**Background**

Householders with large gardens drag long hoses across lawns, and the hoses kink and wear. They need a four-wheel hose reel cart. It is pushed to the tap, joined to it by a short leader hose, and wound back by a hand crank. Water must flow while part of the hose is still wound. We plan to sell 20,000 a year as kits.

**Goals**

- Store 90 m of garden hose, 20 mm outside diameter. Full of water it weighs 40 kg.
- Pass a 750 mm garden gate and stand in a 900 mm deep shed bay.
- Weigh no more than 23 kg empty.
- Need no more than 100 N at the crank when the hose drags with 60 N.
- Reach a tap 1.5 m away.
- Carry the leader hose, nozzle and small tools, 5 kg in all.
- Go together at home with hand tools.
- Cost no more than €85 ex works.

**Constraints**

- Lawn, gravel and paving. The full cart must clear and survive a drop off a 100 mm kerb.
- A push of 160 N on the handle, and a tug of 200 N on the hose when all of it is off the reel.
- Outdoor use in rain and sun, with wet hands.
- Tap and hose connections are 3/4-11.5 NH to ASME B1.20.7. The tap side is female and the hose side male.
- Hold 10.3 bar, the rating of the hoses. No passage may have less area than a 10 mm bore.
- We make garden equipment and have our own cutting, forming, joining, machining and finishing shops. Regular suppliers cast, forge, extrude and mould metals, plastics and rubber, and stock standard hardware.

The designer's answer:

## What the cart has to carry

With its hose and a loaded basket the cart weighs about 66 kg, an average of 66 × 9.81 / 4 = 162 N a wheel. For the kerb I take eleven times that, 1.8 kN a wheel, an estimate still to be tested. The crank is designed for 100 N at 190 mm, which is 19 N m.

## Room for 90 m of hose

A 100 mm drum with 342 mm between the spokes takes 17 turns of 20 mm hose in a layer. Seven layers give 17 × 7 × 2π × 0.12 = 89.7 m, just short. Eight layers reach 420 mm across, inside flanges of 428 mm, and give about 110 m. The water outlet stands some 34 mm into this space and, with the hose's end on it, costs a few turns.

## Choices that shape the cart

| Question | Chosen | Alternative | Why it loses |
|---|---|---|---|
| Reel axis | along the cart | across it | grip to drain plug is 776 mm, too wide for a 750 mm gate |
| Flanges | ring, four spokes and end plate, 1.2 kg | 1.5 mm steel disc | 1.7 kg, and still needs a stiff edge |
| Frame material | coated steel tube | aluminium | dearer per kilogram, and the mass limit doesn't need it |
| Kit joints | thick plug welded into one tube | tube end swaged to 18 mm | 203 MPa at the first bolt hole if the wall stays 1.8 mm, against 159 |
| Water swivel | fed from the side | fed in line | 10.3 bar on a 20 mm bore pushes it apart with 324 N |
| Wheels | pneumatic | hard moulded | cheaper, but passes the kerb blow straight to the axle |

## A frame that comes apart

The reel lies between a low front arch and two rear posts joined by a cross tube. All frame tube is 22 mm. The rails and posts have a 1.8 mm wall, the front frame and cross tube 3 mm. A 160 N push at 903 mm bends each post at the rail by 160 × 756 / 2 = 60 N m. On 534 mm³ that is 113 MPa, against a yield of 500.

The handle has a 1.6 mm wall, and the front frame's mouths are bored out to the same, so their 18.8 mm bores slide over 18 mm plugs. Powder of 0.08 mm on each surface leaves 0.48 mm of play. Two bolts square to each other take it out.

The owner fits twenty identical M6 × 35 bolts. The panel ties the handle legs together.

## Wheels and the kerb

The 254 mm tyres put the axles at 127 mm. The axle lugs are the lowest frame parts, at 108 mm, and clear the kerb. With the basket loaded, the centre of gravity lies 295 mm behind the front axle and each rear wheel carries 66 × 9.81 × 295 / 440 / 2 = 217 N. Eleven times that acts 61.5 mm outside the lug: 2,390 × 61.5 / 402 = 366 MPa in the 16 mm axle. S355 bar would bend; drawn C45 yields at about 500. The lock nuts tighten against shoulders on the axle, so the bearings are not clamped and the wheels keep 1 mm of float.

The front axle stands 28 mm ahead of the arch, on legs that slope back to it. If something stops the front wheels dead, it takes a push of 601 × 270 / 903 = 180 N to tip the cart forward when its reel is full and its basket empty. With the axle 60 mm further back, about 140 N would do it. The arch and crank don't go forward with the axle, as a longer stem would bend off the kerb.

Off the kerb the reel may strike each bush with eleven times its 225 N, or 2.5 kN. Even if the corners gave no help, the arch and the cross tube would reach 2,500 × 410 / 4 / 753 = 340 MPa in the middle and 1,250 × 166 / 453 = 458 at the bolt holes. Some 315 N stand 95 mm behind the rear axle and bend each rail there by 315 × 95 × 11 / 2 = 165 N m, which is 309 MPa. About 90 N m of that reaches the first hole of a rail plug: 90,000 / 233 = 386 MPa. So the front frame, rails, cross tube and plugs are S500MC, which yields at 500. In S235, which yields at 235, an arch with a 1.6 mm wall would reach 263 MPa even with firm ends, and a cross tube with 1.8 mm 240.

## A reel that ignores frame error

Bent frames vary and flex, so only the rear bush locates the reel. It sits between a shoulder on the water spindle and a thrust washer with 1 mm of play, plus 0.5 mm at its bracket. At the front the crank shaft slides in its bush, and the stem stands 10 mm clear. I estimate 3.1 mm of frame error, 5.2 mm at worst, and 4.5 mm of flex. Only with both at their worst and all play taken up can the stem touch the bush.

The drag of 60 N at a radius of 204 mm makes 12.2 N m, and bush friction about 1 N m more. At 190 mm that is 70 N in the hand; a 120 mm crank would need 110 N.

Two M6 bolts clamp the crank shaft in the stem. At 5 N m each they hold about 4,170 N × 0.12 × 11 mm × 4 faces = 22 N m. If the joint slips, the bolts bear in their holes.

## Water through a turning axle

The spindle is the reel's hollow rear axle. The swivel body rides on a brass stem screwed into the spindle, between two O-rings squeezed by 15%. The bore ends blind, so the drum stays dry.

A branch pipe leads the water round the end plate to the outlet, so it flows with hose still wound. A saddle on that plate shortens the tug's lever from 91 to 63 mm: 200 × 63 / 167 = 76 MPa, or 109 if the saddle gave way, against a yield of 215.

## Materials and processes at 20,000 a year

| Pieces | Material | Process and what it asks |
|---|---|---|
| Front frame, rails, cross tube | S500MC tube | saw, bend, drill, weld, powder coat; one 60 mm bend radius; front frame's mouths bored before bending |
| Handle | S235 tube | saw, bend, drill, powder coat; the same bend radius |
| Frame plugs | S500MC tube | saw, weld; drilled after welding |
| Stem, drum, flange rings | S235 tube | saw or roll, weld; stem reamed after welding |
| Crank shaft | S235 precision tube | saw, drill, weld, powder coat; journal kept free of powder |
| Lugs, end plates, saddle | S235 sheet | stamp; one end plate serves both ends |
| Panel, basket tabs, strap and bracket | DC01 sheet | stamp and form; strap and bracket are one pressing |
| Crank arm; spokes | S355 | blank; cut from rod |
| Basket | S235 wire, 3 and 5 mm | bend, resistance weld; wires touch at each crossing |
| Axles | C45 bright drawn bar | peel the ends, thread, zinc plate |
| Rim halves; hubs | DC01 sheet; S235 tube | draw and pierce; weld, then bore both bearing seats in one pass |
| Spacers, grip sleeve | S235 tube | saw, zinc plate |
| Spindle, branch pipe | stainless 304 | turn and mill; bend; TIG weld |
| Swivel body | brass CW617N | hot forge, machine |
| Other water fittings | brass C360 | turn from bar |
| Bushes; grip; handle sleeve | acetal; EPDM; foam | mould; mould; cut from extrusion |

Bought: tyres and tubes, wheel bearings, O-rings, circlip, hose washer, leader hose and fasteners.

## Order of assembly

1. The factory welds and coats the frames, reel, crank and basket, and builds the wheels.
2. Plug the frame halves together and bolt them; fit axles and wheels.
3. Put one bush on the spindle and the other on the crank shaft, bolt in the crank, lower the reel onto the frame and bolt down strap and bracket.
4. Screw in the swivel with its thrust washer.
5. Fit panel, handle and basket, then the leader hose.

## Check against the brief

| Target | Verdict |
|---|---|
| 90 m of 20 mm hose | met, about 110 m |
| 750 mm gate, 900 mm bay | met, 637 wide and 811 long |
| 23 kg empty | 21.3 kg as drawn; the hose guide, longer leader hose and any thicker tube or wire, not in it yet, must together add no more than 1.7 kg |
| 100 N at the crank | met by sum, 70 N without the hose guide (see below); with it, to be tested |
| Tap 1.5 m away | met behind the cart, with a 1.8 m leader hose; beside it only just, with the hose pulled straight; missed ahead of the crank, so the hose must grow to 3 m, its coil to be tried in the basket |
| 5 kg on board | to be tested; by sum the floor wires hold it when it is spread |
| Hand tools | met by layout; slip fit to be tested |
| €85 | not costed, to be done before release; served by steel tube, shared pressings and one bolt size for the owner |
| 40 kg of hose, 100 mm kerb | clearance met; by sum the axles, rails and plugs stay below yield; the arch and cross tube, at 458 MPa of 500, have too little in hand for an estimated blow, which must be measured and may ask for thicker tube; strength to be tested |
| 160 N push | met for strength, 113 MPa in the posts and 159 at a plug's first hole; if the front wheels stop dead, stability met with the reel full, 180 N, but missed with the cart empty, below 60 N |
| 200 N tug | strength met, 76 MPa in the branch pipe; stability missed, as about 148 N pulled level and sideways tips the cart with its reel empty |
| Lawn, gravel and paving | not shown; no wheel steers, so turning the full cart has to be tried on each, and a steered front axle added if it is too hard |
| Outdoor use | to be tested; the crank shaft's bare journal would rust and must be zinc plated |
| NH threads | met; female to the tap, male to the hose, 26.9 mm across against 26.99 at most |
| 10.3 bar | to be tested |
| 10 mm bore by area | met; the tightest places, the 11 mm bores, have 95 mm² against 79 |

Weak spots, none of them agreed with the buyer:

- The handle bar is at 903 mm, low for tall users. Each 100 mm more would add 80 × 100 / 233 = 34 MPa at the plugs' first holes.
- If something stops the front wheels dead, the empty cart tips forward below 60 N; trials against a sill must show whether that can throw the user. Holding 160 N would take a front axle at least 430 mm further forward, too long for the shed bay, so the buyer must say whether the empty cart has to hold it.
- Thicker hose, 22 mm outside, fits only to about 84 m.
- With the reel empty, a level sideways pull of about 148 N at axle height of the reel tips the cart (21.3 × 9.81 × 280 / 396). The hose must leave through a roller guide on the side rail, at most 200 mm up, for 21.3 × 9.81 × 280 / 200 = 293 N. The tyres leave 186 mm for the guide, but the hose winds over 342 mm, so its place, its rollers and its hold on the rail have to be worked out; its drag at the crank has to be tested. The model that follows lacks this guide and the 3 m leader hose, and can't be released without them.
- One basket wire alone yields at 22 to 43 N, depending on how firmly its ends are held. If all 5 kg can rest on one, it must be 4 mm thick, for at least 51 N.
- At the worst tolerances the plugs have almost no play; if coated samples bind, they must be made thinner.
- The reel has no brake; only friction stops it. Fast pulls must show whether it needs one.
- The S500MC tube stretches by some 11 / 60 = 18% on the outside of its bends, where its standard promises only 12 to 14%. The radius must grow to some 92 mm, with the rear lugs moved clear of the bend and the nose redrawn so that the front lugs still meet the tube, or a more ductile steel be found; a trial must then show that it doesn't crack there.

design.py (build123d, millimetres) builds the pieces and their assembly, and ends with product, the parts list, where each made piece names the folder of its shop programs. Its other words: bodies: what moves as one, the first standing still; joins: how the copies of a body hold; joints: a tree, each at 0 in the pose drawn; holds_by: the pair that keeps a setting, or hand, or load; flexible: thin and springy; rolls: how it runs on the floor; order: each copy with the way it comes from, and how far; show: about six seconds of the product at work; along: threaded on before the wire is fixed; tube: a soft hose that may be pinched shut; carries: the load of its use; yearly: how many are made in a year; spec: the ratings, loads, sizes and flows of such a product. Part 1 of 2:

FILE: design.py
"""Four-wheel hose reel cart. The reel's axis runs along y, with the crank toward -y."""
from math import cos, radians, sin

from build123d import *


# Frame: y runs to the rear
TUBE_D, TUBE_WALL, BEND_R = 22, 1.8, 60
THICK_WALL = 3  # front frame and cross tube, which the reel strikes off a kerb
SLIP_WALL, MOUTH_L = 1.6, 65  # handle, and the front frame's bored mouths: once coated they slide over the coated plugs by hand
FRAME_X, RAIL_Z, AXLE_Y = 205, 147, (-60, 380)
ARCH_Y, NOSE_Y, POST_Y, CROSS_HALF = -32, -122, 460, 200  # the front legs slope back from the nose to the arch
SPLICE_Y, POST_TOP = 235, 420  # plug joints in the rails and posts
PLUG_D, PLUG_WALL, PLUG_IN, PLUG_OUT, PLUG_TIP = 18, 3, 45, 62, 1
PLUG_WELD_D, PLUG_WELD_AT = 8, (12, 34)  # holes for plug welds, under the rail and behind the post
PLUG_BOLTS = (21, 44)  # from the joint, square to each other, so that they pinch the tube onto the plug both ways
LUG_T, LUG_W, LUG_UP, LUG_DOWN, LUG_PILOT = 2.5, 30, 31, 16, 6
M6_HOLE, M6_LENGTH, M6_WASHER_T = 6.6, 35, 1.6  # lock nuts take 5 N m over a plug or the crank shaft, 3 N m on hollow tube

# Handle and panel: distances along the leaning legs start at the knee
KNEE_Z, LEAN, LEAN_L = 655, 19, 262
FOAM_D, FOAM_BORE, FOAM_L = 30, 20, 286
PANEL_T, PANEL_FROM, PANEL_H, PANEL_BOLTS = 1.2, 5, 112, (36, 96)
EAR_HALF, RAMP, PANEL_BEND, PANEL_CORNER = 10, 45, 2, 3
NOTCH_X, NOTCH_W, NOTCH_DEPTH = -138, 28, 32

# Basket: sizes to the centres of the wires
WIRE_D, RIM_WIRE_D, WIRE_R, RIM_WIRE_R = 3, 5, 5, 8
BASKET_TOP, BASKET_H, BASKET_HALF, BASKET_DEEP = 605, 105, 228, 115
CROSS_WIRES, LONG_WIRES, HOOPS = 18, 4, 2
SET_DOWN = 0.04
MESH, FLOOR_MESH = FRAME_X / 8, BASKET_DEEP / (LONG_WIRES + 1)
TAB_W, TAB_H, TAB_T, TAB_CORNER = 38, 32, 2, 3

# Wheels: z runs outward from the middle of the tyre
TYRE_R, TYRE_HALF, TRACK_HALF = 127, 37, 280
SHOULDER, SIDEWALL_R, CASING = (117, 22), 88, 5
TREAD_BLOCKS, TREAD_DEPTH, TREAD_GAP, TREAD_RINGS = 36, 3.5, 4, (-13, 0, 13)
RIM_T, RIM_BEND, RIM_WEB_R, RIM_WELL, RIM_HALF = 2, 6.5, 40, 10, 26
RIM_SEAT_R = (101.6 - RIM_T) / 2  # bead seat of a 4 in tyre
RIM_FLANGE_R, RIM_LIP, RIM_R = 60, 9, 65.5
RIM_BOLT_R, RIM_BOLTS, RIM_BOLT_L = 30.5, 4, 12
VALVE_R, VALVE_D, VALVE_BASE, VALVE_HOLE, VALVE_L, VALVE_LEAN = 48, 7.7, (11, 12), 11.5, 34, 35  # TR13 valve and its rim hole
HUB_D, HUB_WALL, HUB_HOLE, HUB_L = 40, 3, 40.4, 62
BEARING_D, BEARING_W, BEARING_FLANGE = 35, 11, (38, 1.5)  # flanged cart-wheel ball bearing 16 x 35 x 11
BEARING_BORE, BEARING_RING, BEARING_PROUD = 16.05, 22, 2  # its inner ring is made to slide on drawn bar, and stands proud of the hub
HUB_SEAT = BEARING_D - 0.02  # N7
AXLE_D, AXLE_PLAY = 16, 0.6  # bright bar h9; play in the lugs
AXLE_THREAD, AXLE_PITCH, AXLE_OUT, AXLE_TIP = 12, 1.75, 20, 1  # M12: the nut takes 25 N m against the shoulder
SPACER_D, SPACER_WALL, SPACER_L, WHEEL_FLOAT, M12_WASHER_T = 20, 1.5, 13, 1, 2.5

# Reel: angles are seen from the front, anticlockwise from +x
REEL_Z, RING_Y, RING_R, RING_D, RING_WALL = 396, (42, 392), 205, 18, 1.2
SPOKE_D, SPOKE_ANGLES = 8, (30, 120, 210, 300)
DRUM_D, DRUM_WALL, PLATE_D, PLATE_T, PLATE_HOLE = 100, 1.2, 144, 3, 25.4
VENT_D, VENT_AT, VENT_ANGLE = 6, 107, 48  # vents and drains the drum
STEM_D, STEM_WALL, STEM_SOCKET = 25, 1.5, (22.2, 66)  # reamed for the crank shaft
STEM_BOLTS, STEM_HOLE = ((4, 90), (20, 180)), 6.2  # y, and angle from the crank arm; close holes for M6
REEL_FLOAT = 1  # the rear bush alone locates the reel, between the spindle's shoulder and the thrust washer
FRONT_FREE = 10  # from the front bush to the stem: the shaft slides there as the frames' bends vary and flex
THRUST_WASHER = (30, 17, 3)  # ISO 7089 M16, clamped to the spindle's end by the swivel stem

# Crank and bearings
CRANK_ANGLE, CRANK_R, ARM_Y, ARM_W, ARM_T, M8_HOLE = 240, 190, -105, 28, 6, 8.5
SHAFT_D, SHAFT_WALL, SHAFT_L = 22, 3, 160  # precision tube, EN 10305
GRIP_D, GRIP_WAIST, GRIP_BORE, GRIP_L, GRIP_EDGE = 24, 27, 11.2, 96, 3
SLEEVE_D, SLEEVE_WALL, SLEEVE_L, GRIP_FLOAT = 12, 1.8, 98, 1
GRIP_BOLT_L, GRIP_THREAD_L, THIN_NUT_H = 120, 22, 4
BUSH_D, BUSH_BORE, BUSH_WALL, BUSH_FLANGE, BUSH_RIBS = 44, 22.2, 2.5, (49, 3), 6  # a flange on each side of the strap
BUSH_DRAFT, POCKET_DRAFT = 0.6, 0.75
BUSH_PLAY, FLANGE_SLOPE = 0.2, 0.1  # room for the strap's coat; draft on the flanges' inner faces
BUSH_FOOT = 16  # stands on the tube, spreads the load and keeps the bush from turning
STRAP_T, STRAP_W, SEAT_W, STRAP_BOLT_X, STRAP_FOOT = 3, 22, 22.5, 39, 12

# Water: the spindle is the reel's hollow rear axle; a banjo swivel, which pressure does not push apart, screws into its end
GHT_D, GHT_PITCH = 27, 2.209  # garden hose thread 3/4-11.5 NH, ASME B1.20.7, at its nominal size
GHT_MALE, GHT_MINOR = 26.9, 24.7  # the outlet is turned under the standard's 26.99; the nut takes an NH tap, which cuts 27.24 or more
SPIGOT_D, SPIGOT_L, SPINDLE_BORE, SPINDLE_FLOOR, SPINDLE_TIP = 21.8, 30, 15, 5, 0.5
PIPE_THREAD, PIPE_PITCH, PIPE_TAPPED, PIPE_PILOT = 16.66, 1.337, 15, (15.3, 19)  # G3/8, ISO 228, with thread sealant
PIPE_THREAD_L, PIPE_RELIEF, SWIVEL_HEX = 13, (14.8, 2.15), (22, 10)
SWIVEL_JOURNAL, PORT_D, CROSS_PORT_D, LEAD_IN = 19.9, 11, 10, (0.7, 1.5)
SEAL_ROOT, SEAL_W, SEAL_OFFSET, ORING_BORE, CAP_ORING_BORE, ORING_CORD = 16.6, 2.65, 14, 16.5, 9.5, 2  # 15% squeeze
CIRCLIP_GROOVE, CIRCLIP_T, SWIVEL_TAIL = (19, 1.3), 1.2, 6  # DIN 471, 20 x 1.2: it retains the swivel body
CAP_THREAD, CAP_PITCH, CAP_TAPPED, CAP_THREAD_L = 12, 1, 18, 15  # M12 x 1 drain plug
CAP_RELIEF, CAP_GLAND, CAP_MOUTH = (9.8, 3.15), (13, 3.5), (13.6, 0.5)  # its O-ring lies in the relief and seals in the gland
CAP_COLLAR, CAP_NECK, CAP_KNOB = (16, 3), (10, 13), (16, 6)
SWIVEL_D, SWIVEL_BORE, SWIVEL_L, SWIVEL_FLOAT, GALLERY_D, GALLERY_W = 30, 20, 40, 0.5, 25, 19
BOSS_D, BOSS_L, BOSS_BLEND, INLET_ANGLE = 25, 22, 3, 55
INLET_THREAD, INLET_PITCH, INLET_THREAD_L, INLET_RELIEF = 18, 1, 9, (16.6, 1.6)  # M18 x 1, with thread sealant
INLET_D, INLET_NECK_L, INLET_FLANGE, INLET_KEY = 20, 3.5, (24, 3.5), 12.1  # its waterway takes a 12 mm hexagon key
NUT_D, NUT_L, NUT_LIP, NUT_HOLE, NUT_RELIEF = 32, 20, 2.5, 20.5, (27.6, 8)  # 9.5 of thread, ASME B1.20.7; the tap's lead runs out in the relief
HOSE_WASHER = (25, 16, 3)
BRANCH_D, BRANCH_WALL, BRANCH_BEND, BRANCH_SOCKET = 14, 1.5, 25, 14.1
BRANCH_AT, BRANCH_FROM, BRANCH_R, BRANCH_LEG, BRANCH_ANGLE, BRANCH_SKEW = 12, 9, 84, 46, 263, 35
SADDLE_R, SADDLE_W, SADDLE_H, SADDLE_CORNER = 52, 28, 14, 1.5  # ties the branch pipe to the rear plate, against the pull of the hose
OUTLET_D, OUTLET_NECK, OUTLET_SOCKET, OUTLET_THREAD_L, OUTLET_RELIEF, OUTLET_COLLAR = 28, (18, 5), 8, 10, (23.8, 4), 4
HOSE_D, HOSE_BORE, HOSE_END_L, FERRULE_L = 17, 12, 26, 12
HOSE_COIL = [(70, 511, 467), (115, 518, 473), (191, 533, 478), (244, 543, 493), (262, 558, 570), (237, 568, 628),
             (171, 573, 650), (68, 571, 628), (-8, 563, 581), (-7, 553, 540), (52, 542, 512), (140, 531, 527),
             (201, 540, 581), (189, 550, 638), (107, 542, 637), (39, 533, 575), (45, 516, 542), (139, 507, 533),
             (192, 504, 572), (201, 506, 603), (180, 512, 636), (70, 518, 627), (42, 495, 554), (73, 490, 535),
             (130, 508, 561)]

# Sizes that follow from those above
TUBE_R = TUBE_D / 2
ARCH_Z = REEL_Z - BUSH_D / 2 - TUBE_R
LUG_OUT = FRAME_X + TUBE_R + LUG_T
HUB_FROM, BEARING_IN = LUG_OUT + SPACER_L + BEARING_PROUD, BEARING_W - BEARING_FLANGE[1]
AXLE_SHOULDER = HUB_FROM + HUB_L + BEARING_PROUD + WHEEL_FLOAT
AXLE_HALF = AXLE_SHOULDER + AXLE_OUT
DRUM_Y, DRUM_L = RING_Y[0] - SPOKE_D / 2, RING_Y[1] - RING_Y[0] + SPOKE_D
REEL_END = DRUM_Y + DRUM_L + PLATE_T
SPOKE_FROM = DRUM_D / 2 + 2  # clear of the drum's weld, so that each spoke can be set to the ring
SPOKE_L = RING_R - RING_D / 2 - SPOKE_FROM
BUSH_HALF = SEAT_W / 2 + BUSH_FLANGE[1]
THRUST_FROM = BUSH_HALF + REEL_FLOAT / 2
STEM_Y, COLLAR_L = ARCH_Y + BUSH_HALF + FRONT_FREE, POST_Y - THRUST_FROM - REEL_END
SPINDLE_END = POST_Y + THRUST_FROM - REEL_END
PORT_AT = SWIVEL_HEX[1] + (SWIVEL_FLOAT + SWIVEL_L) / 2
CIRCLIP_AT = SWIVEL_HEX[1] + SWIVEL_FLOAT + SWIVEL_L
SWIVEL_END, INLET_Y = CIRCLIP_AT + SWIVEL_TAIL, REEL_END + SPINDLE_END + THRUST_WASHER[2] + PORT_AT
NUT_FROM = INLET_NECK_L - NUT_LIP
WASHER_FROM = INLET_NECK_L + INLET_FLANGE[1]
HOSE_END_FROM = WASHER_FROM + 0.85 * HOSE_WASHER[2]  # the washer is squeezed by 15%
OUTLET_L = OUTLET_NECK[1] + OUTLET_COLLAR + OUTLET_RELIEF[1] + OUTLET_THREAD_L
BASKET_Y = POST_Y + TUBE_R + TAB_T + WIRE_D / 2
TAB_Z = BASKET_TOP - RIM_WIRE_D / 2 - TAB_H / 2
HANDLE_TOP = (LEAN_L * sin(radians(LEAN)), KNEE_Z - POST_TOP + LEAN_L * cos(radians(LEAN)))
SIDES, ON_END = (-1, 1), (Align.CENTER, Align.CENTER, Align.MIN)

# Centre lines of the bent pieces, by their corners
FRONT_PATH = [(-FRAME_X, SPLICE_Y, RAIL_Z), (-FRAME_X, NOSE_Y, RAIL_Z), (-FRAME_X, ARCH_Y, ARCH_Z),
              (FRAME_X, ARCH_Y, ARCH_Z), (FRAME_X, NOSE_Y, RAIL_Z), (FRAME_X, SPLICE_Y, RAIL_Z)]
RAIL_PATH = [(0, 0, 0), (0, POST_Y - SPLICE_Y, 0), (0, POST_Y - SPLICE_Y, POST_TOP - RAIL_Z)]
HANDLE_PATH = [(-FRAME_X, 0, 0), (-FRAME_X, 0, KNEE_Z - POST_TOP), (-FRAME_X, *HANDLE_TOP),
               (FRAME_X, *HANDLE_TOP), (FRAME_X, 0, KNEE_Z - POST_TOP), (FRAME_X, 0, 0)]
BRANCH_WAY = Vector(0, -sin(radians(BRANCH_SKEW)), -cos(radians(BRANCH_SKEW)))
BRANCH_PATH = [(BRANCH_FROM, 0, 0), (BRANCH_R, 0, 0), tuple(Vector(BRANCH_R, 0, 0) + BRANCH_WAY * BRANCH_LEG)]


def u_path(half, top, bottom):
    return [(-half, 0, top), (-half, 0, bottom), (half, 0, bottom), (half, 0, top)]


def loop_path(x, y):
    return [(0, y, 0), (-x, y, 0), (-x, -y, 0), (x, -y, 0), (x, y, 0), (0, y, 0)]


CROSS_WIRE_PATH = u_path(BASKET_DEEP / 2, -RIM_WIRE_D / 2, -BASKET_H)
LONG_WIRE_PATH = u_path(BASKET_HALF, -RIM_WIRE_D / 2, SET_DOWN - BASKET_H - WIRE_D)
RIM_WIRE_PATH, HOOP_PATH = loop_path(BASKET_HALF, BASKET_DEEP / 2), loop_path(BASKET_HALF - WIRE_D, BASKET_DEEP / 2 - WIRE_D)
RAMP_FROM = FRAME_X - EAR_HALF - TUBE_R
PANEL_PATH = [(-FRAME_X - EAR_HALF, TUBE_R), (EAR_HALF - FRAME_X, TUBE_R), (-RAMP_FROM, 0),
              (RAMP_FROM, 0), (FRAME_X - EAR_HALF, TUBE_R), (FRAME_X + EAR_HALF, TUBE_R)]
RIM_PATH = [(HUB_HOLE / 2, RIM_T / 2), (RIM_WEB_R, RIM_T / 2), (RIM_SEAT_R, RIM_WELL), (RIM_SEAT_R, RIM_HALF),
            (RIM_FLANGE_R, RIM_HALF), (RIM_FLANGE_R + RIM_LIP, RIM_HALF + RIM_LIP)]


def seat(origin, way):
    """A place whose z points along way."""
    return Plane(origin, z_dir=way).location


def on_axis(y, angle=0):
    """A place on the reel's axis: z points to the rear, x outward at angle."""
    return Plane((0, y, REEL_Z), x_dir=(cos(radians(angle)), 0, sin(radians(angle))), z_dir=(0, 1, 0)).location


# Cross holes: each is a place on the tube's centre line whose z is the hole's axis
PLUG_HOLES = [seat((0, 0, PLUG_IN + at), way) for at, way in zip(PLUG_BOLTS, ((0, -1, 0), (1, 0, 0)))]
RAIL_PLUGS = [Plane((s * FRAME_X, SPLICE_Y, RAIL_Z), (s, 0, 0), (0, -1, 0)).location for s in SIDES]
POST_PLUGS = [Pos(s * FRAME_X, POST_Y, POST_TOP) for s in SIDES]
RAIL_HOLES = [seat((s * FRAME_X, SPLICE_Y - at, RAIL_Z), way) for s in SIDES for at, way in zip(PLUG_BOLTS, ((0, 0, 1), (s, 0, 0)))]
POST_HOLES = [seat((s * FRAME_X, 0, at), way) for s in SIDES for at, way in zip(PLUG_BOLTS, ((0, -1, 0), (s, 0, 0)))]
PLUG_WELDS = [hole for at in PLUG_WELD_AT for hole in (seat((0, at, 0), (0, 0, -1)), seat(Vector(RAIL_PATH[-1]) - (0, 0, at), (0, 1, 0)))]
ARCH_HOLES = [Pos(s * STRAP_BOLT_X, ARCH_Y, ARCH_Z) for s in SIDES]
CROSS_HOLES = [Pos(s * STRAP_BOLT_X, 0, 0) for s in SIDES]
TAB_HOLES = [seat((s * FRAME_X, 0, TAB_Z - POST_TOP), (0, -1, 0)) for s in SIDES]
KNEE = Pos(0, 0, KNEE_Z - POST_TOP) * Rot(90 - LEAN, 0, 0)
PANEL_HOLES = [KNEE * Pos(s * FRAME_X, at) for s in SIDES for at in PANEL_BOLTS]
STEM_HOLES = [Pos(0, 0, y - STEM_Y) * Rot(0, 0, -angle) * Rot(0, 90, 0) for y, angle in STEM_BOLTS]
SHAFT_HOLES = [Pos(0, 0, STEM_Y - ARM_Y) * hole for hole in STEM_HOLES]
RIM_HOLES = [Rot(0, 0, 360 * (k + 0.5) / RIM_BOLTS) * Pos(RIM_BOLT_R, 0) for k in range(RIM_BOLTS)]
VALVE = Pos(VALVE_R, 0) * Rot(0, -VALVE_LEAN, 0)


def bent(path, radius, d, wall=0, holes=()):
    """Tube or wire along a centre line, with cross holes for M6 bolts. A loop's ends are butt welded."""
    loop = path[0] == path[-1]
    with BuildPart() as piece:
        with BuildLine() as centre:
            FilletPolyline(*(path[1:-1] if loop else path), radius=radius, close=loop)
        with BuildSketch(Plane(centre.wire() @ 0, z_dir=centre.wire() % 0)):
            Circle(d / 2)
            if wall:
                Circle(d / 2 - wall, mode=Mode.SUBTRACT)
        sweep()
        for hole in holes:
            with Locations(hole):
                Cylinder(M6_HOLE / 2, 2 * d, mode=Mode.SUBTRACT)
    return piece.part


def ring(d, bore, length, holes=()):
    """A straight tube or a washer on z = 0, with close cross holes for M6 bolts."""
    with BuildPart() as piece:
        with BuildSketch():
            Circle(d / 2)
            Circle(bore / 2, mode=Mode.SUBTRACT)
        extrude(amount=length)
        for hole in holes:
            with Locations(hole):
                Cylinder(STEM_HOLE / 2, 2 * d, mode=Mode.SUBTRACT)
    return piece.part


def turned(*profile):
    """A body of revolution from (diameter, z) corners."""
    with BuildPart() as piece:
        with BuildSketch(Plane.XZ):
            Polygon(*[(d / 2, z) for d, z in profile], align=None)
        revolve(axis=Axis.Z)
    return piece.part


def band(path, radius, thickness):
    """The section of a formed sheet, from the corners of its middle line."""
    with BuildSketch() as section:
        with BuildLine():
            FilletPolyline(*path, radius=radius)
        trace(line_width=thickness)
    return section.sketch


def arch(radius, height, top, half, corner):
    """A round-topped post on a slab whose face lies at top."""
    with BuildSketch() as section:
        with Locations((0, height)):
            Circle(radius)
            Rectangle(2 * radius, height, align=(Align.CENTER, Align.MAX))
        with Locations((0, top)):
            Rectangle(2 * half, half, align=(Align.CENTER, Align.MAX))
        fillet([v for v in section.vertices() if abs(v.Y - top) < 0.01 and abs(v.X) < half - 1], corner)
    return section.sketch


# Frame and handle

def make_front_frame():
    with BuildPart() as frame:
        add(bent(FRONT_PATH, BEND_R, TUBE_D, THICK_WALL, RAIL_HOLES + ARCH_HOLES))
        with Locations(*RAIL_PLUGS):  # the mouths are bored out for the plugs
            Cylinder(TUBE_R - SLIP_WALL, MOUTH_L, align=ON_END, mode=Mode.SUBTRACT)
    return frame.part


def make_rear_rail():
    with BuildPart() as rail:
        add(bent(RAIL_PATH, BEND_R, TUBE_D, TUBE_WALL))
        with Locations(*PLUG_WELDS):
            Cylinder(PLUG_WELD_D / 2, TUBE_D, align=ON_END, mode=Mode.SUBTRACT)
    return rail.part


def make_cross_tube():
    with BuildPart() as tube:
        with BuildSketch(Plane.YZ):
            Circle(TUBE_R)
            Circle(TUBE_R - THICK_WALL, mode=Mode.SUBTRACT)
        extrude(amount=CROSS_HALF, both=True)
        with GridLocations(2 * FRAME_X, 0, 2, 1):  # coped to the posts
            Hole(TUBE_R)
        with Locations(*CROSS_HOLES):
            Hole(M6_HOLE / 2)
    return tube.part


def make_frame_plug():
    with BuildPart() as plug:
        Cylinder(PLUG_D / 2, PLUG_IN + PLUG_OUT, align=ON_END)
        chamfer(plug.edges().filter_by(GeomType.CIRCLE), PLUG_TIP)
        Hole(PLUG_D / 2 - PLUG_WALL)
        with Locations(*PLUG_HOLES):
            Hole(M6_HOLE / 2)
    return plug.part

def make_axle_lug():
    x, z = TUBE_R + LUG_T / 2, -LUG_DOWN - LUG_T / 2
    with BuildPart() as lug:
        with BuildSketch(Plane.XZ):
            add(band([(-x, LUG_UP), (-x, z), (x, z), (x, LUG_UP)], 1.5 * LUG_T, LUG_T))
        extrude(amount=LUG_W / 2, both=True)
        with BuildSketch(Plane.YZ):
            Circle((AXLE_D + AXLE_PLAY) / 2)
        extrude(amount=TUBE_D, both=True, mode=Mode.SUBTRACT)
        Hole(LUG_PILOT / 2)
    return lug.part


def make_handle():
    return bent(HANDLE_PATH, BEND_R, TUBE_D, SLIP_WALL, POST_HOLES + TAB_HOLES + PANEL_HOLES)


def make_foam_sleeve():
    return ring(FOAM_D, FOAM_BORE, FOAM_L)


def make_panel():
    with BuildPart() as panel:
        with BuildSketch(Plane.XZ):
            with Locations((0, PANEL_T / 2)):
                add(band(PANEL_PATH, PANEL_BEND + PANEL_T / 2, PANEL_T))
        extrude(amount=-PANEL_H)
        fillet(panel.edges().filter_by(Axis.Z).filter_by(lambda e: abs(e.center().X) > FRAME_X), PANEL_CORNER)
        with BuildSketch():
            with Locations((NOTCH_X, PANEL_H)):
                SlotOverall(2 * NOTCH_DEPTH, NOTCH_W, rotation=90)
            with Locations(*[(s * FRAME_X, at - PANEL_FROM) for s in SIDES for at in PANEL_BOLTS]):
                Circle(M6_HOLE / 2)
        extrude(amount=TUBE_D, mode=Mode.SUBTRACT)
        fillet(panel.edges(Select.LAST).filter_by(Axis.Z).group_by(Axis.Y)[-1], PANEL_CORNER)
    return panel.part


# Basket

def make_basket_rim():
    return bent(RIM_WIRE_PATH, RIM_WIRE_R, RIM_WIRE_D)


def make_basket_hoop():
    return bent(HOOP_PATH, WIRE_R, WIRE_D)


def make_cross_wire():
    return bent(CROSS_WIRE_PATH, WIRE_R, WIRE_D)


def make_long_wire():
    return bent(LONG_WIRE_PATH, WIRE_R, WIRE_D)

def make_basket_tab():
    with BuildPart() as tab:
        with BuildSketch():
            RectangleRounded(TAB_W, TAB_H, TAB_CORNER)
            Circle(M6_HOLE / 2, mode=Mode.SUBTRACT)
        extrude(amount=TAB_T)
    return tab.part


# Axles and wheels

def make_axle():
    with BuildPart() as axle:
        Cylinder(AXLE_THREAD / 2, 2 * AXLE_HALF)
        chamfer(axle.edges().filter_by(GeomType.CIRCLE), AXLE_TIP)
        Cylinder(AXLE_D / 2, 2 * AXLE_SHOULDER)
    return axle.part


def make_axle_spacer():
    return ring(SPACER_D, SPACER_D - 2 * SPACER_WALL, SPACER_L)


def make_inner_rim():
    with BuildPart() as rim:
        with BuildSketch(Plane.XZ):
            add(band(RIM_PATH, RIM_BEND, RIM_T))
            Rectangle(2 * RIM_R, 2 * RIM_R, mode=Mode.INTERSECT)
        revolve(axis=Axis.Z)
        with Locations(*RIM_HOLES):
            Hole(M6_HOLE / 2)
    return rim.part


def make_outer_rim():
    with BuildPart() as rim:
        add(make_inner_rim())
        with Locations(VALVE):
            Cylinder(VALVE_HOLE / 2, VALVE_L, align=ON_END, mode=Mode.SUBTRACT)
    return rim.part


def make_wheel_hub():
    return ring(HUB_D, HUB_SEAT, HUB_L)


def casing(inset):
    """The tyre's section, or what lies inset from its skin."""
    bead, heel = RIM_SEAT_R + RIM_T / 2, RIM_HALF - RIM_T / 2 - inset
    shoulder = (SHOULDER[0] - inset, SHOULDER[1] - inset / 2)
    with BuildSketch() as section:
        with BuildLine():
            FilletPolyline((bead, 0), (bead, heel), (RIM_FLANGE_R + 1, heel), radius=RIM_BEND)
            ThreePointArc((RIM_FLANGE_R + 1, heel), (SIDEWALL_R, TYRE_HALF - inset), shoulder)
            TangentArc((TYRE_R - 1.4 * inset, 0), shoulder, tangent=(0, 1))
            mirror(about=Plane.XZ)
        make_face()
    return section.sketch


def make_tyre():
    floor = TYRE_R - TREAD_DEPTH
    with BuildPart() as groove:  # one pitch: two shoulder grooves and, half a pitch on, one across the crown
        with BuildSketch(Plane.XZ):
            Polygon((floor - 2.5, TREAD_RINGS[-1]), (TYRE_R, TREAD_RINGS[-1]), (TYRE_R, TYRE_HALF), (SHOULDER[0] - 14, TYRE_HALF),
                    (SHOULDER[0] - 3.5, SHOULDER[1]), align=None)
            mirror(about=Plane.XZ)
        extrude(amount=TREAD_GAP / 2, both=True)
        with Locations(Rot(0, 0, 180 / TREAD_BLOCKS) * Pos(floor + TREAD_DEPTH, 0)):
            Box(2 * TREAD_DEPTH, TREAD_GAP, 2 * TREAD_RINGS[-1])
    with BuildPart() as tyre:
        with BuildSketch(Plane.XZ):
            add(casing(0))
            add(casing(CASING), mode=Mode.SUBTRACT)
            Rectangle(2 * RIM_FLANGE_R, 2 * (RIM_HALF - RIM_T / 2 - CASING), mode=Mode.SUBTRACT)
            with Locations(*[(TYRE_R - abs(z) / 5, z) for z in TREAD_RINGS]):
                Rectangle(2 * TREAD_DEPTH - 1, TREAD_GAP - 1, mode=Mode.SUBTRACT)
        revolve(axis=Axis.Z)
        with PolarLocations(0, TREAD_BLOCKS):
            add(groove.part, mode=Mode.SUBTRACT)
    return tyre.part


def make_inner_tube():
    with BuildPart() as tube:
        with BuildSketch(Plane.XZ):
            add(casing(CASING))
            Polygon((RIM_WEB_R + 1, 0), (RIM_SEAT_R + 1, -RIM_WELL + 1), (RIM_SEAT_R + 1, RIM_WELL - 1), align=None)
            with Locations((1, 0)):
                add(casing(CASING + 1.5), mode=Mode.SUBTRACT)
        revolve(axis=Axis.Z)
        with Locations(VALVE):
            Cylinder(VALVE_D / 2, VALVE_L, align=ON_END)
            with Locations((0, 0, RIM_T)):
                Cylinder(VALVE_BASE[0] / 2, VALVE_BASE[1], align=ON_END)
    return tube.part


# Reel

def make_stem():
    with BuildPart() as stem:
        add(ring(STEM_D, STEM_D - 2 * STEM_WALL, REEL_END - STEM_Y, STEM_HOLES))
        Cylinder(STEM_SOCKET[0] / 2, STEM_SOCKET[1], align=ON_END, mode=Mode.SUBTRACT)
    return stem.part


def make_drum():
    with BuildPart() as drum:
        add(ring(DRUM_D, DRUM_D - 2 * DRUM_WALL, DRUM_L))
        with Locations(seat((0, 0, VENT_AT), (1, 0, 0))):
            Cylinder(VENT_D / 2, DRUM_D, align=ON_END, mode=Mode.SUBTRACT)
    return drum.part


def make_front_plate():  # the rear plate is the same stamping
    return ring(PLATE_D, PLATE_HOLE, PLATE_T)


def make_spoke():
    with BuildPart() as spoke:
        Cylinder(SPOKE_D / 2, SPOKE_L, align=ON_END)
    return spoke.part


def make_flange_ring():
    with BuildPart() as hoop:
        Torus(RING_R, RING_D / 2)
        Torus(RING_R, RING_D / 2 - RING_WALL, mode=Mode.SUBTRACT)
    return hoop.part


# Crank and bearings

def make_crank_shaft():
    return ring(SHAFT_D, SHAFT_D - 2 * SHAFT_WALL, SHAFT_L, SHAFT_HOLES)


def make_crank_arm():
    with BuildPart() as arm:
        with BuildSketch():
            SlotCenterPoint((CRANK_R / 2, 0), (CRANK_R, 0), ARM_W)
            with Locations((CRANK_R, 0)):
                Circle(M8_HOLE / 2, mode=Mode.SUBTRACT)
        extrude(amount=ARM_T)
    return arm.part


def make_grip():
    with BuildPart() as grip:
        with BuildSketch(Plane.XZ) as section:
            with BuildLine():
                Polyline((GRIP_D / 2, GRIP_L / 2), (GRIP_BORE / 2, GRIP_L / 2), (GRIP_BORE / 2, -GRIP_L / 2), (GRIP_D / 2, -GRIP_L / 2))
                ThreePointArc((GRIP_D / 2, -GRIP_L / 2), (GRIP_WAIST / 2, 0), (GRIP_D / 2, GRIP_L / 2))
            make_face()
            fillet(section.vertices().group_by(Axis.X)[-1], GRIP_EDGE)
        revolve(axis=Axis.Z)
    return grip.part


def make_grip_sleeve():
    return ring(SLEEVE_D, SLEEVE_D - 2 * SLEEVE_WALL, SLEEVE_L)


def make_bush():
    (flange, t), seat_d = BUSH_FLANGE, BUSH_D - BUSH_PLAY
    with BuildPart() as bush:
        with BuildSketch(Plane.XY.offset(SEAT_W / 2)):
            Circle(seat_d / 2)
            Rectangle(BUSH_D / 2, BUSH_FOOT, align=(Align.MAX, Align.CENTER))
        extrude(amount=BUSH_HALF, both=True)
        with Locations(Rot(180, 0, 0), Pos(0, 0, SEAT_W)):
            add(turned((0, 0), (seat_d, 0), (flange, FLANGE_SLOPE), (flange, t), (0, t)))
        with BuildSketch(Plane.XY.offset(SEAT_W / 2)):  # the bore is narrowest under the middle of the strap
            Circle(BUSH_BORE / 2)
        extrude(amount=SEAT_W, both=True, taper=-BUSH_DRAFT, mode=Mode.SUBTRACT)
        with BuildSketch(Plane.XY.offset(-t)) as pockets:  # between ribs
            Circle(BUSH_D / 2 - BUSH_WALL)
            Circle(BUSH_BORE / 2 + BUSH_WALL, mode=Mode.SUBTRACT)
            with PolarLocations(BUSH_D / 4, BUSH_RIBS):
                Rectangle(BUSH_D / 2, 0.6 * BUSH_WALL, mode=Mode.SUBTRACT)
            fillet(pockets.vertices(), 0.8 * BUSH_WALL)
        extrude(amount=t + SEAT_W, taper=POCKET_DRAFT, mode=Mode.SUBTRACT)
        fillet(bush.edges(Select.LAST).group_by(Axis.Z)[-1], 0.3 * BUSH_WALL)
    return bush.part


def make_front_strap():  # the rear bracket is the same pressing
    r, half = BUSH_D / 2, STRAP_BOLT_X + STRAP_FOOT
    with BuildPart() as strap:
        with BuildSketch(Plane.XZ):
            add(arch(r + STRAP_T, r, STRAP_T, half, STRAP_T))
            add(arch(r, r, 0, 2 * half, 2 * STRAP_T), mode=Mode.SUBTRACT)
        extrude(amount=STRAP_W / 2, both=True)
        fillet(strap.edges().filter_by(Axis.Z).filter_by(lambda e: abs(e.center().X) > STRAP_BOLT_X), STRAP_T)
        with GridLocations(2 * STRAP_BOLT_X, 0, 2, 1):
            Hole(M6_HOLE / 2)
    return strap.part


# Water path

def make_spindle():
    tapped, pilot = SPINDLE_END - PIPE_TAPPED, SPINDLE_END - PIPE_PILOT[1]
    with BuildPart() as spindle:
        add(turned((0, -SPIGOT_L), (SPIGOT_D - 2, -SPIGOT_L), (SPIGOT_D, 1 - SPIGOT_L), (SPIGOT_D, 0), (STEM_D, 0), (STEM_D, COLLAR_L),
                   (SHAFT_D, COLLAR_L), (SHAFT_D, SPINDLE_END - SPINDLE_TIP), (SHAFT_D - 2 * SPINDLE_TIP, SPINDLE_END), (PIPE_THREAD, SPINDLE_END),
                   (PIPE_THREAD, tapped), (PIPE_PILOT[0], tapped), (PIPE_PILOT[0], pilot), (SPINDLE_BORE, pilot), (SPINDLE_BORE, SPINDLE_FLOOR),
                   (0, SPINDLE_FLOOR - 0.18 * SPINDLE_BORE)))
        with Locations(seat((0, 0, BRANCH_AT), (1, 0, 0))):
            Cylinder(PORT_D / 2, STEM_D, align=ON_END, mode=Mode.SUBTRACT)
            with Locations((0, 0, BRANCH_FROM)):
                Cylinder(BRANCH_SOCKET / 2, STEM_D, align=ON_END, mode=Mode.SUBTRACT)
    return spindle.part


def make_swivel_stem():
    gland, tapped = SWIVEL_END - CAP_GLAND[1], SWIVEL_END - CAP_TAPPED
    with BuildPart() as stem:
        with BuildSketch():
            RegularPolygon(SWIVEL_HEX[0] / 2, 6, major_radius=False)
            Circle(PORT_D / 2, mode=Mode.SUBTRACT)
        extrude(amount=SWIVEL_HEX[1])
        add(turned((PORT_D, -PIPE_THREAD_L), (PIPE_THREAD - 2, -PIPE_THREAD_L), (PIPE_THREAD, 1 - PIPE_THREAD_L), (PIPE_THREAD, -PIPE_RELIEF[1]),
                   (PIPE_RELIEF[0], -PIPE_RELIEF[1]), (PIPE_RELIEF[0], 0), (SWIVEL_JOURNAL, 0), (SWIVEL_JOURNAL, SWIVEL_END - LEAD_IN[1]),
                   (SWIVEL_JOURNAL - LEAD_IN[0], SWIVEL_END), (CAP_MOUTH[0], SWIVEL_END), (CAP_GLAND[0], SWIVEL_END - CAP_MOUTH[1]),
                   (CAP_GLAND[0], gland), (CAP_THREAD, gland), (CAP_THREAD, tapped), (PORT_D, tapped)))
        with Locations(*[(0, 0, PORT_AT + s * SEAL_OFFSET - SEAL_W / 2) for s in SIDES]):  # O-ring grooves
            add(ring(SWIVEL_D, SEAL_ROOT, SEAL_W), mode=Mode.SUBTRACT)
        with Locations((0, 0, CIRCLIP_AT)):
            add(ring(SWIVEL_D, *CIRCLIP_GROOVE), mode=Mode.SUBTRACT)
        with Locations(seat((0, 0, PORT_AT), (1, 0, 0))):
            Hole(CROSS_PORT_D / 2)
    return stem.part


def make_drain_plug():
    knob = CAP_COLLAR[1] + CAP_NECK[1]
    top = knob + CAP_KNOB[1]
    return turned((0, -CAP_THREAD_L), (CAP_THREAD - 2, -CAP_THREAD_L), (CAP_THREAD, 1 - CAP_THREAD_L), (CAP_THREAD, -CAP_RELIEF[1]),
                  (CAP_RELIEF[0], -CAP_RELIEF[1]), (CAP_RELIEF[0], 0), (CAP_COLLAR[0], 0), CAP_COLLAR, (CAP_NECK[0], CAP_COLLAR[1]),
                  (CAP_NECK[0], knob), (CAP_KNOB[0], knob), (CAP_KNOB[0], top - 1), (CAP_KNOB[0] - 2, top), (0, top))


def make_branch_pipe():
    return bent(BRANCH_PATH, BRANCH_BEND, BRANCH_D, BRANCH_WALL)


def make_pipe_saddle():
    with BuildPart() as saddle:
        with BuildSketch() as outline:
            Rectangle(SADDLE_W, SADDLE_H, align=(Align.CENTER, Align.MIN))
            with Locations((0, BRANCH_AT)):
                Circle(BRANCH_SOCKET / 2, mode=Mode.SUBTRACT)
                Rectangle(BRANCH_SOCKET, SADDLE_H, align=(Align.CENTER, Align.MIN), mode=Mode.SUBTRACT)
            levels = outline.vertices().group_by(Axis.Y)
            fillet(levels[0] + levels[-1], SADDLE_CORNER)
        extrude(amount=PLATE_T)
    return saddle.part


def make_outlet():
    neck, collar = OUTLET_NECK[1], OUTLET_NECK[1] + OUTLET_COLLAR
    thread, bore = OUTLET_L - OUTLET_THREAD_L, BRANCH_D - 2 * BRANCH_WALL
    return turned((BRANCH_SOCKET, 0), (OUTLET_NECK[0], 0), (OUTLET_NECK[0], neck), (OUTLET_D, neck), (OUTLET_D, collar),
                  (OUTLET_RELIEF[0], collar), (OUTLET_RELIEF[0], thread), (GHT_MALE, thread), (GHT_MALE, OUTLET_L - 1.5),
                  (GHT_MALE - 3, OUTLET_L), (bore, OUTLET_L), (bore, OUTLET_SOCKET), (BRANCH_SOCKET, OUTLET_SOCKET))


def tee(length, reach):
    """The swivel body's barrel and boss, as they are forged."""
    with BuildPart() as forging:
        Cylinder(SWIVEL_D / 2, length, rotation=(0, 0, 180))
        Cylinder(BOSS_D / 2, reach, rotation=(0, 90, 0), align=ON_END)
        fillet(forging.edges().filter_by(GeomType.BSPLINE), BOSS_BLEND)
    return forging.part


def make_swivel_body():
    mouth, end, edge = SWIVEL_BORE + 2 * LEAD_IN[0], SWIVEL_L / 2, GALLERY_W / 2
    half = [(GALLERY_D, edge), (mouth, edge), (SWIVEL_BORE, edge + LEAD_IN[1]), (SWIVEL_BORE, end - LEAD_IN[1]), (mouth, end), (0, end)]
    with BuildPart() as body:
        add(tee(SWIVEL_L, BOSS_L))
        add(turned(*[(d, -z) for d, z in reversed(half)], *half), mode=Mode.SUBTRACT)
        Cylinder(INLET_THREAD / 2, BOSS_L, rotation=(0, 90, 0), align=ON_END, mode=Mode.SUBTRACT)
    return body.part


def make_inlet_stem():
    with BuildPart() as stem:
        add(turned((0, -INLET_THREAD_L), (INLET_THREAD - 1.6, -INLET_THREAD_L), (INLET_THREAD, 0.8 - INLET_THREAD_L), (INLET_THREAD, -INLET_RELIEF[1]),
                   (INLET_RELIEF[0], -INLET_RELIEF[1]), (INLET_RELIEF[0], 0), (INLET_D, 0), (INLET_D, INLET_NECK_L), (INLET_FLANGE[0], INLET_NECK_L),
                   (INLET_FLANGE[0], WASHER_FROM), (0, WASHER_FROM)))
        with BuildSketch():
            RegularPolygon(INLET_KEY / 2, 6, major_radius=False)
        extrude(amount=INLET_THREAD_L, both=True, mode=Mode.SUBTRACT)
    return stem.part

def make_inlet_nut():
    relief = NUT_LIP + NUT_RELIEF[1]
    return turned((NUT_HOLE, 0), (NUT_D - 2, 0), (NUT_D, 1), (NUT_D, NUT_L - 1), (NUT_D - 2, NUT_L), (GHT_D, NUT_L), (GHT_D, relief),
                  (NUT_RELIEF[0], relief), (NUT_RELIEF[0], NUT_LIP), (NUT_HOLE, NUT_LIP))


# Bought parts

INLET = on_axis(INLET_Y, INLET_ANGLE) * seat((BOSS_L, 0, 0), (1, 0, 0))
HOSE_START = INLET * Pos(0, 0, HOSE_END_FROM + HOSE_END_L - FERRULE_L)
HOSE_WAY = (Vector(HOSE_COIL[-1]) - Vector(HOSE_COIL[-2])).normalized()


def make_leader_hose():
    with BuildPart() as hose:
        with BuildLine():
            start = Line(HOSE_START.position, HOSE_START.position + Plane(HOSE_START).z_dir * FERRULE_L)
            coil = Spline(start @ 1, *HOSE_COIL, tangents=[start % 1, HOSE_WAY], tangent_scalars=(1, 1))
            Line(coil @ 1, coil @ 1 + HOSE_WAY * FERRULE_L)
        with BuildSketch(Plane(HOSE_START)):
            Circle(HOSE_D / 2)
            Circle(HOSE_BORE / 2, mode=Mode.SUBTRACT)
        sweep()
    return hose.part


def make_hose_male_end():
    return turned((HOSE_BORE, 0), (GHT_D - 2, 0), (GHT_D, 1), (GHT_D, 12.5), (GHT_D + 1, 12.5), (GHT_D + 1, 15),
                  (HOSE_D + 2, 15), (HOSE_D + 2, HOSE_END_L), (HOSE_D, HOSE_END_L), (HOSE_D, HOSE_END_L - FERRULE_L),
                  (HOSE_BORE, HOSE_END_L - FERRULE_L))


def make_hose_female_end():
    return turned((HOSE_D, 0), (HOSE_D + 2, 0), (HOSE_D + 2, HOSE_END_L), (NUT_D, HOSE_END_L), (NUT_D, HOSE_END_L + NUT_L),
                  (GHT_D, HOSE_END_L + NUT_L), (GHT_D, HOSE_END_L + 7), (HOSE_BORE, HOSE_END_L + 7), (HOSE_BORE, FERRULE_L),
                  (HOSE_D, FERRULE_L))


def make_bearing_inner_ring():
    return turned((BEARING_BORE, -BEARING_PROUD), (BEARING_RING, -BEARING_PROUD), (BEARING_RING, BEARING_IN), (BEARING_BORE, BEARING_IN))


def make_bearing_outer_ring():
    (flange, t), bore = BEARING_FLANGE, BEARING_RING + 0.4
    return turned((bore, -t), (flange, -t), (flange, 0), (BEARING_D, 0), (BEARING_D, BEARING_IN), (bore, BEARING_IN))


def make_o_ring(bore):
    with BuildPart() as seal:
        Torus((bore + ORING_CORD) / 2, ORING_CORD / 2)
    return seal.part

def make_circlip():
    bore = CIRCLIP_GROOVE[0] / 2
    with BuildPart() as clip:
        with BuildSketch():
            with Locations((-0.6, 0)):
                Circle(bore + 2)
            with PolarLocations(bore + 1.9, 2, -18, 72):  # lugs for the pliers
                Circle(2.1)
                Circle(1, mode=Mode.SUBTRACT)
            Circle(bore, mode=Mode.SUBTRACT)
            Rectangle(2 * bore, 3.2, align=(Align.MIN, Align.CENTER), mode=Mode.SUBTRACT)
        extrude(amount=CIRCLIP_T)
    return clip.part


def hexagon(across, height):
    with BuildPart() as head:
        with BuildSketch():
            RegularPolygon(across / 2, 6, major_radius=False)
        extrude(amount=height)
        add(turned((0, 0), (across, 0), (1.2 * across, across / 14), (1.2 * across, height - across / 14), (across, height), (0, height)),
            mode=Mode.INTERSECT)
    return head.part


def make_hex_bolt(d, length, across, height):
    with BuildPart() as bolt:
        add(hexagon(across, height))
        add(turned((0, 0), (d, 0), (d, 0.6 - length), (d - 1.2, -length), (0, -length)))
    return bolt.part


def make_round_head_screw(d, length, head, height, key):
    with BuildPart() as screw:
        add(turned((0, height), (head / 2, height), (0.9 * head, 0.4 * height), (head, 0.15 * height), (head, 0), (d, 0),
                   (d, 0.6 - length), (d - 1.2, -length), (0, -length)))
        with BuildSketch(Plane.XY.offset(height)):
            RegularPolygon(key / 2, 6, major_radius=False)
        extrude(amount=-0.6 * height, mode=Mode.SUBTRACT)
    return screw.part


def make_nut(d, across, height, overall=0):
    with BuildPart() as nut:
        add(hexagon(across, height))
        if overall:
            add(turned((0, height), (0.94 * across, height), (0.8 * across, overall), (0, overall)))
        Hole(d / 2)
    return nut.part


# Where things stand
HANDLE = Pos(0, POST_Y, POST_TOP)
BASKET = Pos(0, BASKET_Y + BASKET_DEEP / 2, BASKET_TOP)
CROSS, FLIP = Pos(0, POST_Y, ARCH_Z), Rot(180, 0, 0)
CORNERS = [(s, y) for y in AXLE_Y for s in SIDES]
WHEELS = [Plane((s * TRACK_HALF, y, TYRE_R), (0, 1, 0), (s, 0, 0)).location for s, y in CORNERS]
HUBS = [wheel * Pos(0, 0, HUB_FROM - TRACK_HALF) for wheel in WHEELS]
BEARINGS = [hub * end for hub in HUBS for end in (Pos(), Pos(0, 0, HUB_L) * FLIP)]
SHOULDERS = [wheel * Pos(0, 0, AXLE_SHOULDER - TRACK_HALF) for wheel in WHEELS]
STEM, SPINDLE = on_axis(STEM_Y, CRANK_ANGLE), on_axis(REEL_END, BRANCH_ANGLE)
SWIVEL = SPINDLE * Pos(0, 0, SPINDLE_END + THRUST_WASHER[2])
GRIP = on_axis(ARM_Y - ARM_T, CRANK_ANGLE) * Pos(CRANK_R, 0, 0) * FLIP
OUTLET = SPINDLE * Pos(0, 0, BRANCH_AT) * seat(Vector(BRANCH_PATH[-1]) - BRANCH_WAY * OUTLET_SOCKET, BRANCH_WAY)

# M6 x 35 bolts: the hole, what lies under the head and what lies under the washer
BOLTED = {
    "rail": [(hole, TUBE_R + M6_WASHER_T, TUBE_R) for hole in RAIL_HOLES],
    "post": [(HANDLE * hole, TUBE_R + M6_WASHER_T, TUBE_R) for hole in POST_HOLES],
    "panel": [(HANDLE * hole, TUBE_R + PANEL_T, TUBE_R) for hole in PANEL_HOLES],
    "basket": [(HANDLE * hole, TUBE_R, TUBE_R + TAB_T) for hole in TAB_HOLES],
    "strap": [(hole, TUBE_R + STRAP_T, TUBE_R) for hole in ARCH_HOLES],
    "bracket": [(CROSS * hole, TUBE_R + STRAP_T, TUBE_R) for hole in CROSS_HOLES],
    "crank": [(STEM * hole, STEM_D / 2, STEM_D / 2) for hole in STEM_HOLES],
}
BOLTS = [bolt for bolts in BOLTED.values() for bolt in bolts]
SPLICE_BOLTS = BOLTED["rail"] + BOLTED["post"]  # these have a washer under the head too

if __name__ == "__main__":
    rear_rail, plug, lug, axle, spacer = make_rear_rail(), make_frame_plug(), make_axle_lug(), make_axle(), make_axle_spacer()
    hoop, cross_wire, long_wire, tab = make_basket_hoop(), make_cross_wire(), make_long_wire(), make_basket_tab()
    tyre, inner_tube, inner_rim, outer_rim, hub = make_tyre(), make_inner_tube(), make_inner_rim(), make_outer_rim(), make_wheel_hub()
    inner_ring, outer_ring = make_bearing_inner_ring(), make_bearing_outer_ring()
    spoke, flange_ring, o_ring = make_spoke(), make_flange_ring(), make_o_ring(ORING_BORE)
    bolt, washer, lock_nut = make_round_head_screw(6, M6_LENGTH, 10.5, 3.3, 4), ring(12, 6.4, M6_WASHER_T), make_nut(6, 10, 5.2, 7)
    rim_bolt = make_hex_bolt(6, RIM_BOLT_L, 10, 4)
    plate, bush, strap = make_front_plate(), make_bush(), make_front_strap()
    axle_washer, axle_nut = ring(24, 13, M12_WASHER_T), make_nut(AXLE_THREAD, 18, 10.8, 14.4)
    assembly = Compound(children=[
        make_front_frame(),  # Front frame-1
        *[Pos(s * FRAME_X, SPLICE_Y, RAIL_Z) * rear_rail for s in SIDES],  # Rear rail
        CROSS * make_cross_tube(),  # Cross tube-1
        *[place * Pos(0, 0, -PLUG_IN) * plug for place in RAIL_PLUGS + POST_PLUGS],  # Frame plug
        *[Pos(s * FRAME_X, y, TYRE_R) * lug for s, y in CORNERS],  # Axle lug
        HANDLE * make_handle(),  # Handle-1
        HANDLE * seat((-FOAM_L / 2, *HANDLE_TOP), (1, 0, 0)) * make_foam_sleeve(),  # Foam sleeve-1
        HANDLE * KNEE * Pos(0, PANEL_FROM) * make_panel(),  # Panel-1
        BASKET * make_basket_rim(),  # Basket rim-1
        *[BASKET * Pos(0, 0, -BASKET_H * (k + 1) / (HOOPS + 1)) * hoop for k in range(HOOPS)],  # Basket hoop
        *[BASKET * place * Rot(0, 0, 90) * cross_wire for place in GridLocations(MESH, 0, CROSS_WIRES, 1)],  # Cross wire
        *[BASKET * place * long_wire for place in GridLocations(0, FLOOR_MESH, 1, LONG_WIRES)],  # Long wire
        *[Pos(s * FRAME_X, POST_Y + TUBE_R + TAB_T, TAB_Z) * Rot(90, 0, 0) * tab for s in SIDES],  # Basket tab
        *[Plane((0, y, TYRE_R), (0, 1, 0), (1, 0, 0)).location * axle for y in AXLE_Y],  # Axle
        *[place * Pos(0, 0, LUG_OUT - HUB_FROM) * spacer for place in HUBS],  # Axle spacer
        *[place * tyre for place in WHEELS],  # Tyre
        *[place * inner_tube for place in WHEELS],  # Inner tube
        *[place * FLIP * inner_rim for place in WHEELS],  # Inner rim
        *[place * outer_rim for place in WHEELS],  # Outer rim
        *[place * hub for place in HUBS],  # Wheel hub
        *[place * inner_ring for place in BEARINGS],  # Bearing inner ring
        *[place * outer_ring for place in BEARINGS],  # Bearing outer ring
        *[place * hole * FLIP * Pos(0, 0, RIM_T) * rim_bolt for place in WHEELS for hole in RIM_HOLES],  # Rim bolt
        *[place * hole * Pos(0, 0, RIM_T) * lock_nut for place in WHEELS for hole in RIM_HOLES],  # Rim nut
        *[place * axle_washer for place in SHOULDERS],  # Axle washer
        *[place * Pos(0, 0, M12_WASHER_T) * axle_nut for place in SHOULDERS],  # Axle nut
        STEM * make_stem(),  # Stem-1
        on_axis(DRUM_Y, VENT_ANGLE) * make_drum(),  # Drum-1
        on_axis(DRUM_Y - PLATE_T) * plate,  # Front plate-1
        on_axis(DRUM_Y + DRUM_L) * plate,  # Rear plate-1
        *[on_axis(y, a) * seat((SPOKE_FROM, 0, 0), (1, 0, 0)) * spoke for y in RING_Y for a in SPOKE_ANGLES],  # Spoke
        *[on_axis(y) * flange_ring for y in RING_Y],  # Flange ring
        on_axis(ARM_Y, CRANK_ANGLE) * make_crank_shaft(),  # Crank shaft-1
        on_axis(ARM_Y - ARM_T, CRANK_ANGLE) * make_crank_arm(),  # Crank arm-1
        GRIP * Pos(0, 0, THIN_NUT_H + (GRIP_FLOAT + SLEEVE_L) / 2) * make_grip(),  # Grip-1
        GRIP * Pos(0, 0, THIN_NUT_H + GRIP_FLOAT / 2) * make_grip_sleeve(),  # Grip sleeve-1
        GRIP * Pos(0, 0, THIN_NUT_H + GRIP_FLOAT + SLEEVE_L) * make_hex_bolt(8, GRIP_BOLT_L, 13, 5.3),  # Grip bolt-1
        GRIP * make_nut(8, 13, THIN_NUT_H),  # Grip thin nut-1
        GRIP * FLIP * Pos(0, 0, ARM_T) * make_nut(8, 13, 6.8, 9.2),  # Grip lock nut-1
        on_axis(ARCH_Y, 90) * Pos(0, 0, -SEAT_W / 2) * bush,  # Bush-1
        on_axis(POST_Y, 90) * FLIP * Pos(0, 0, -SEAT_W / 2) * bush,  # Bush-2
        Pos(0, ARCH_Y, ARCH_Z + TUBE_R) * strap,  # Front strap-1
        CROSS * Pos(0, 0, TUBE_R) * strap,  # Rear bracket-1
        SPINDLE * make_spindle(),  # Spindle-1
        SPINDLE * Pos(0, 0, BRANCH_AT) * make_branch_pipe(),  # Branch pipe-1
        SPINDLE * Plane.YZ.offset(SADDLE_R).location * make_pipe_saddle(),  # Pipe saddle-1
        OUTLET * make_outlet(),  # Outlet-1
        SPINDLE * Pos(0, 0, SPINDLE_END) * ring(*THRUST_WASHER),  # Thrust washer-1
        SWIVEL * make_swivel_stem(),  # Swivel stem-1
        *[SWIVEL * Pos(0, 0, PORT_AT + s * SEAL_OFFSET) * o_ring for s in SIDES],  # O-ring
        SWIVEL * Pos(0, 0, CIRCLIP_AT) * make_circlip(),  # Circlip-1
        SWIVEL * Pos(0, 0, SWIVEL_END - CAP_RELIEF[1] / 2) * make_o_ring(CAP_ORING_BORE),  # Plug O-ring-1
        SWIVEL * Pos(0, 0, SWIVEL_END) * make_drain_plug(),  # Drain plug-1
        on_axis(INLET_Y, INLET_ANGLE) * make_swivel_body(),  # Swivel body-1
        INLET * make_inlet_stem(),  # Inlet stem-1
        INLET * Pos(0, 0, NUT_FROM) * make_inlet_nut(),  # Inlet nut-1
        INLET * Pos(0, 0, WASHER_FROM) * ring(*HOSE_WASHER),  # Hose washer-1
        INLET * Pos(0, 0, HOSE_END_FROM) * make_hose_male_end(),  # Hose male end-1
        make_leader_hose(),  # Leader hose-1
        seat(HOSE_COIL[-1], HOSE_WAY) * make_hose_female_end(),  # Hose female end-1
        *[hole * Pos(0, 0, head) * bolt for hole, head, _ in BOLTS],  # Bolt
        *[hole * Pos(0, 0, TUBE_R) * washer for hole, _, _ in SPLICE_BOLTS],  # Head washer
        *[hole * FLIP * Pos(0, 0, back) * washer for hole, _, back in BOLTS],  # Washer
        *[hole * FLIP * Pos(0, 0, back + M6_WASHER_T) * lock_nut for hole, _, back in BOLTS],  # Lock nut
    ])


def copies(name, *numbers):
    return [f"{name}-{n}" for n in numbers]


def run(name, first, count):
    return copies(name, *range(first, first + count))


def put(what, way=None, travel=60, **more):
    """A step of assembly; way is where the piece comes from."""
    step = {"put": what if isinstance(what, list) else [what], **more}
    return {**step, "from": list(way), "travel": travel} if way is not None else step


def out(place):
    return Plane(place).z_dir
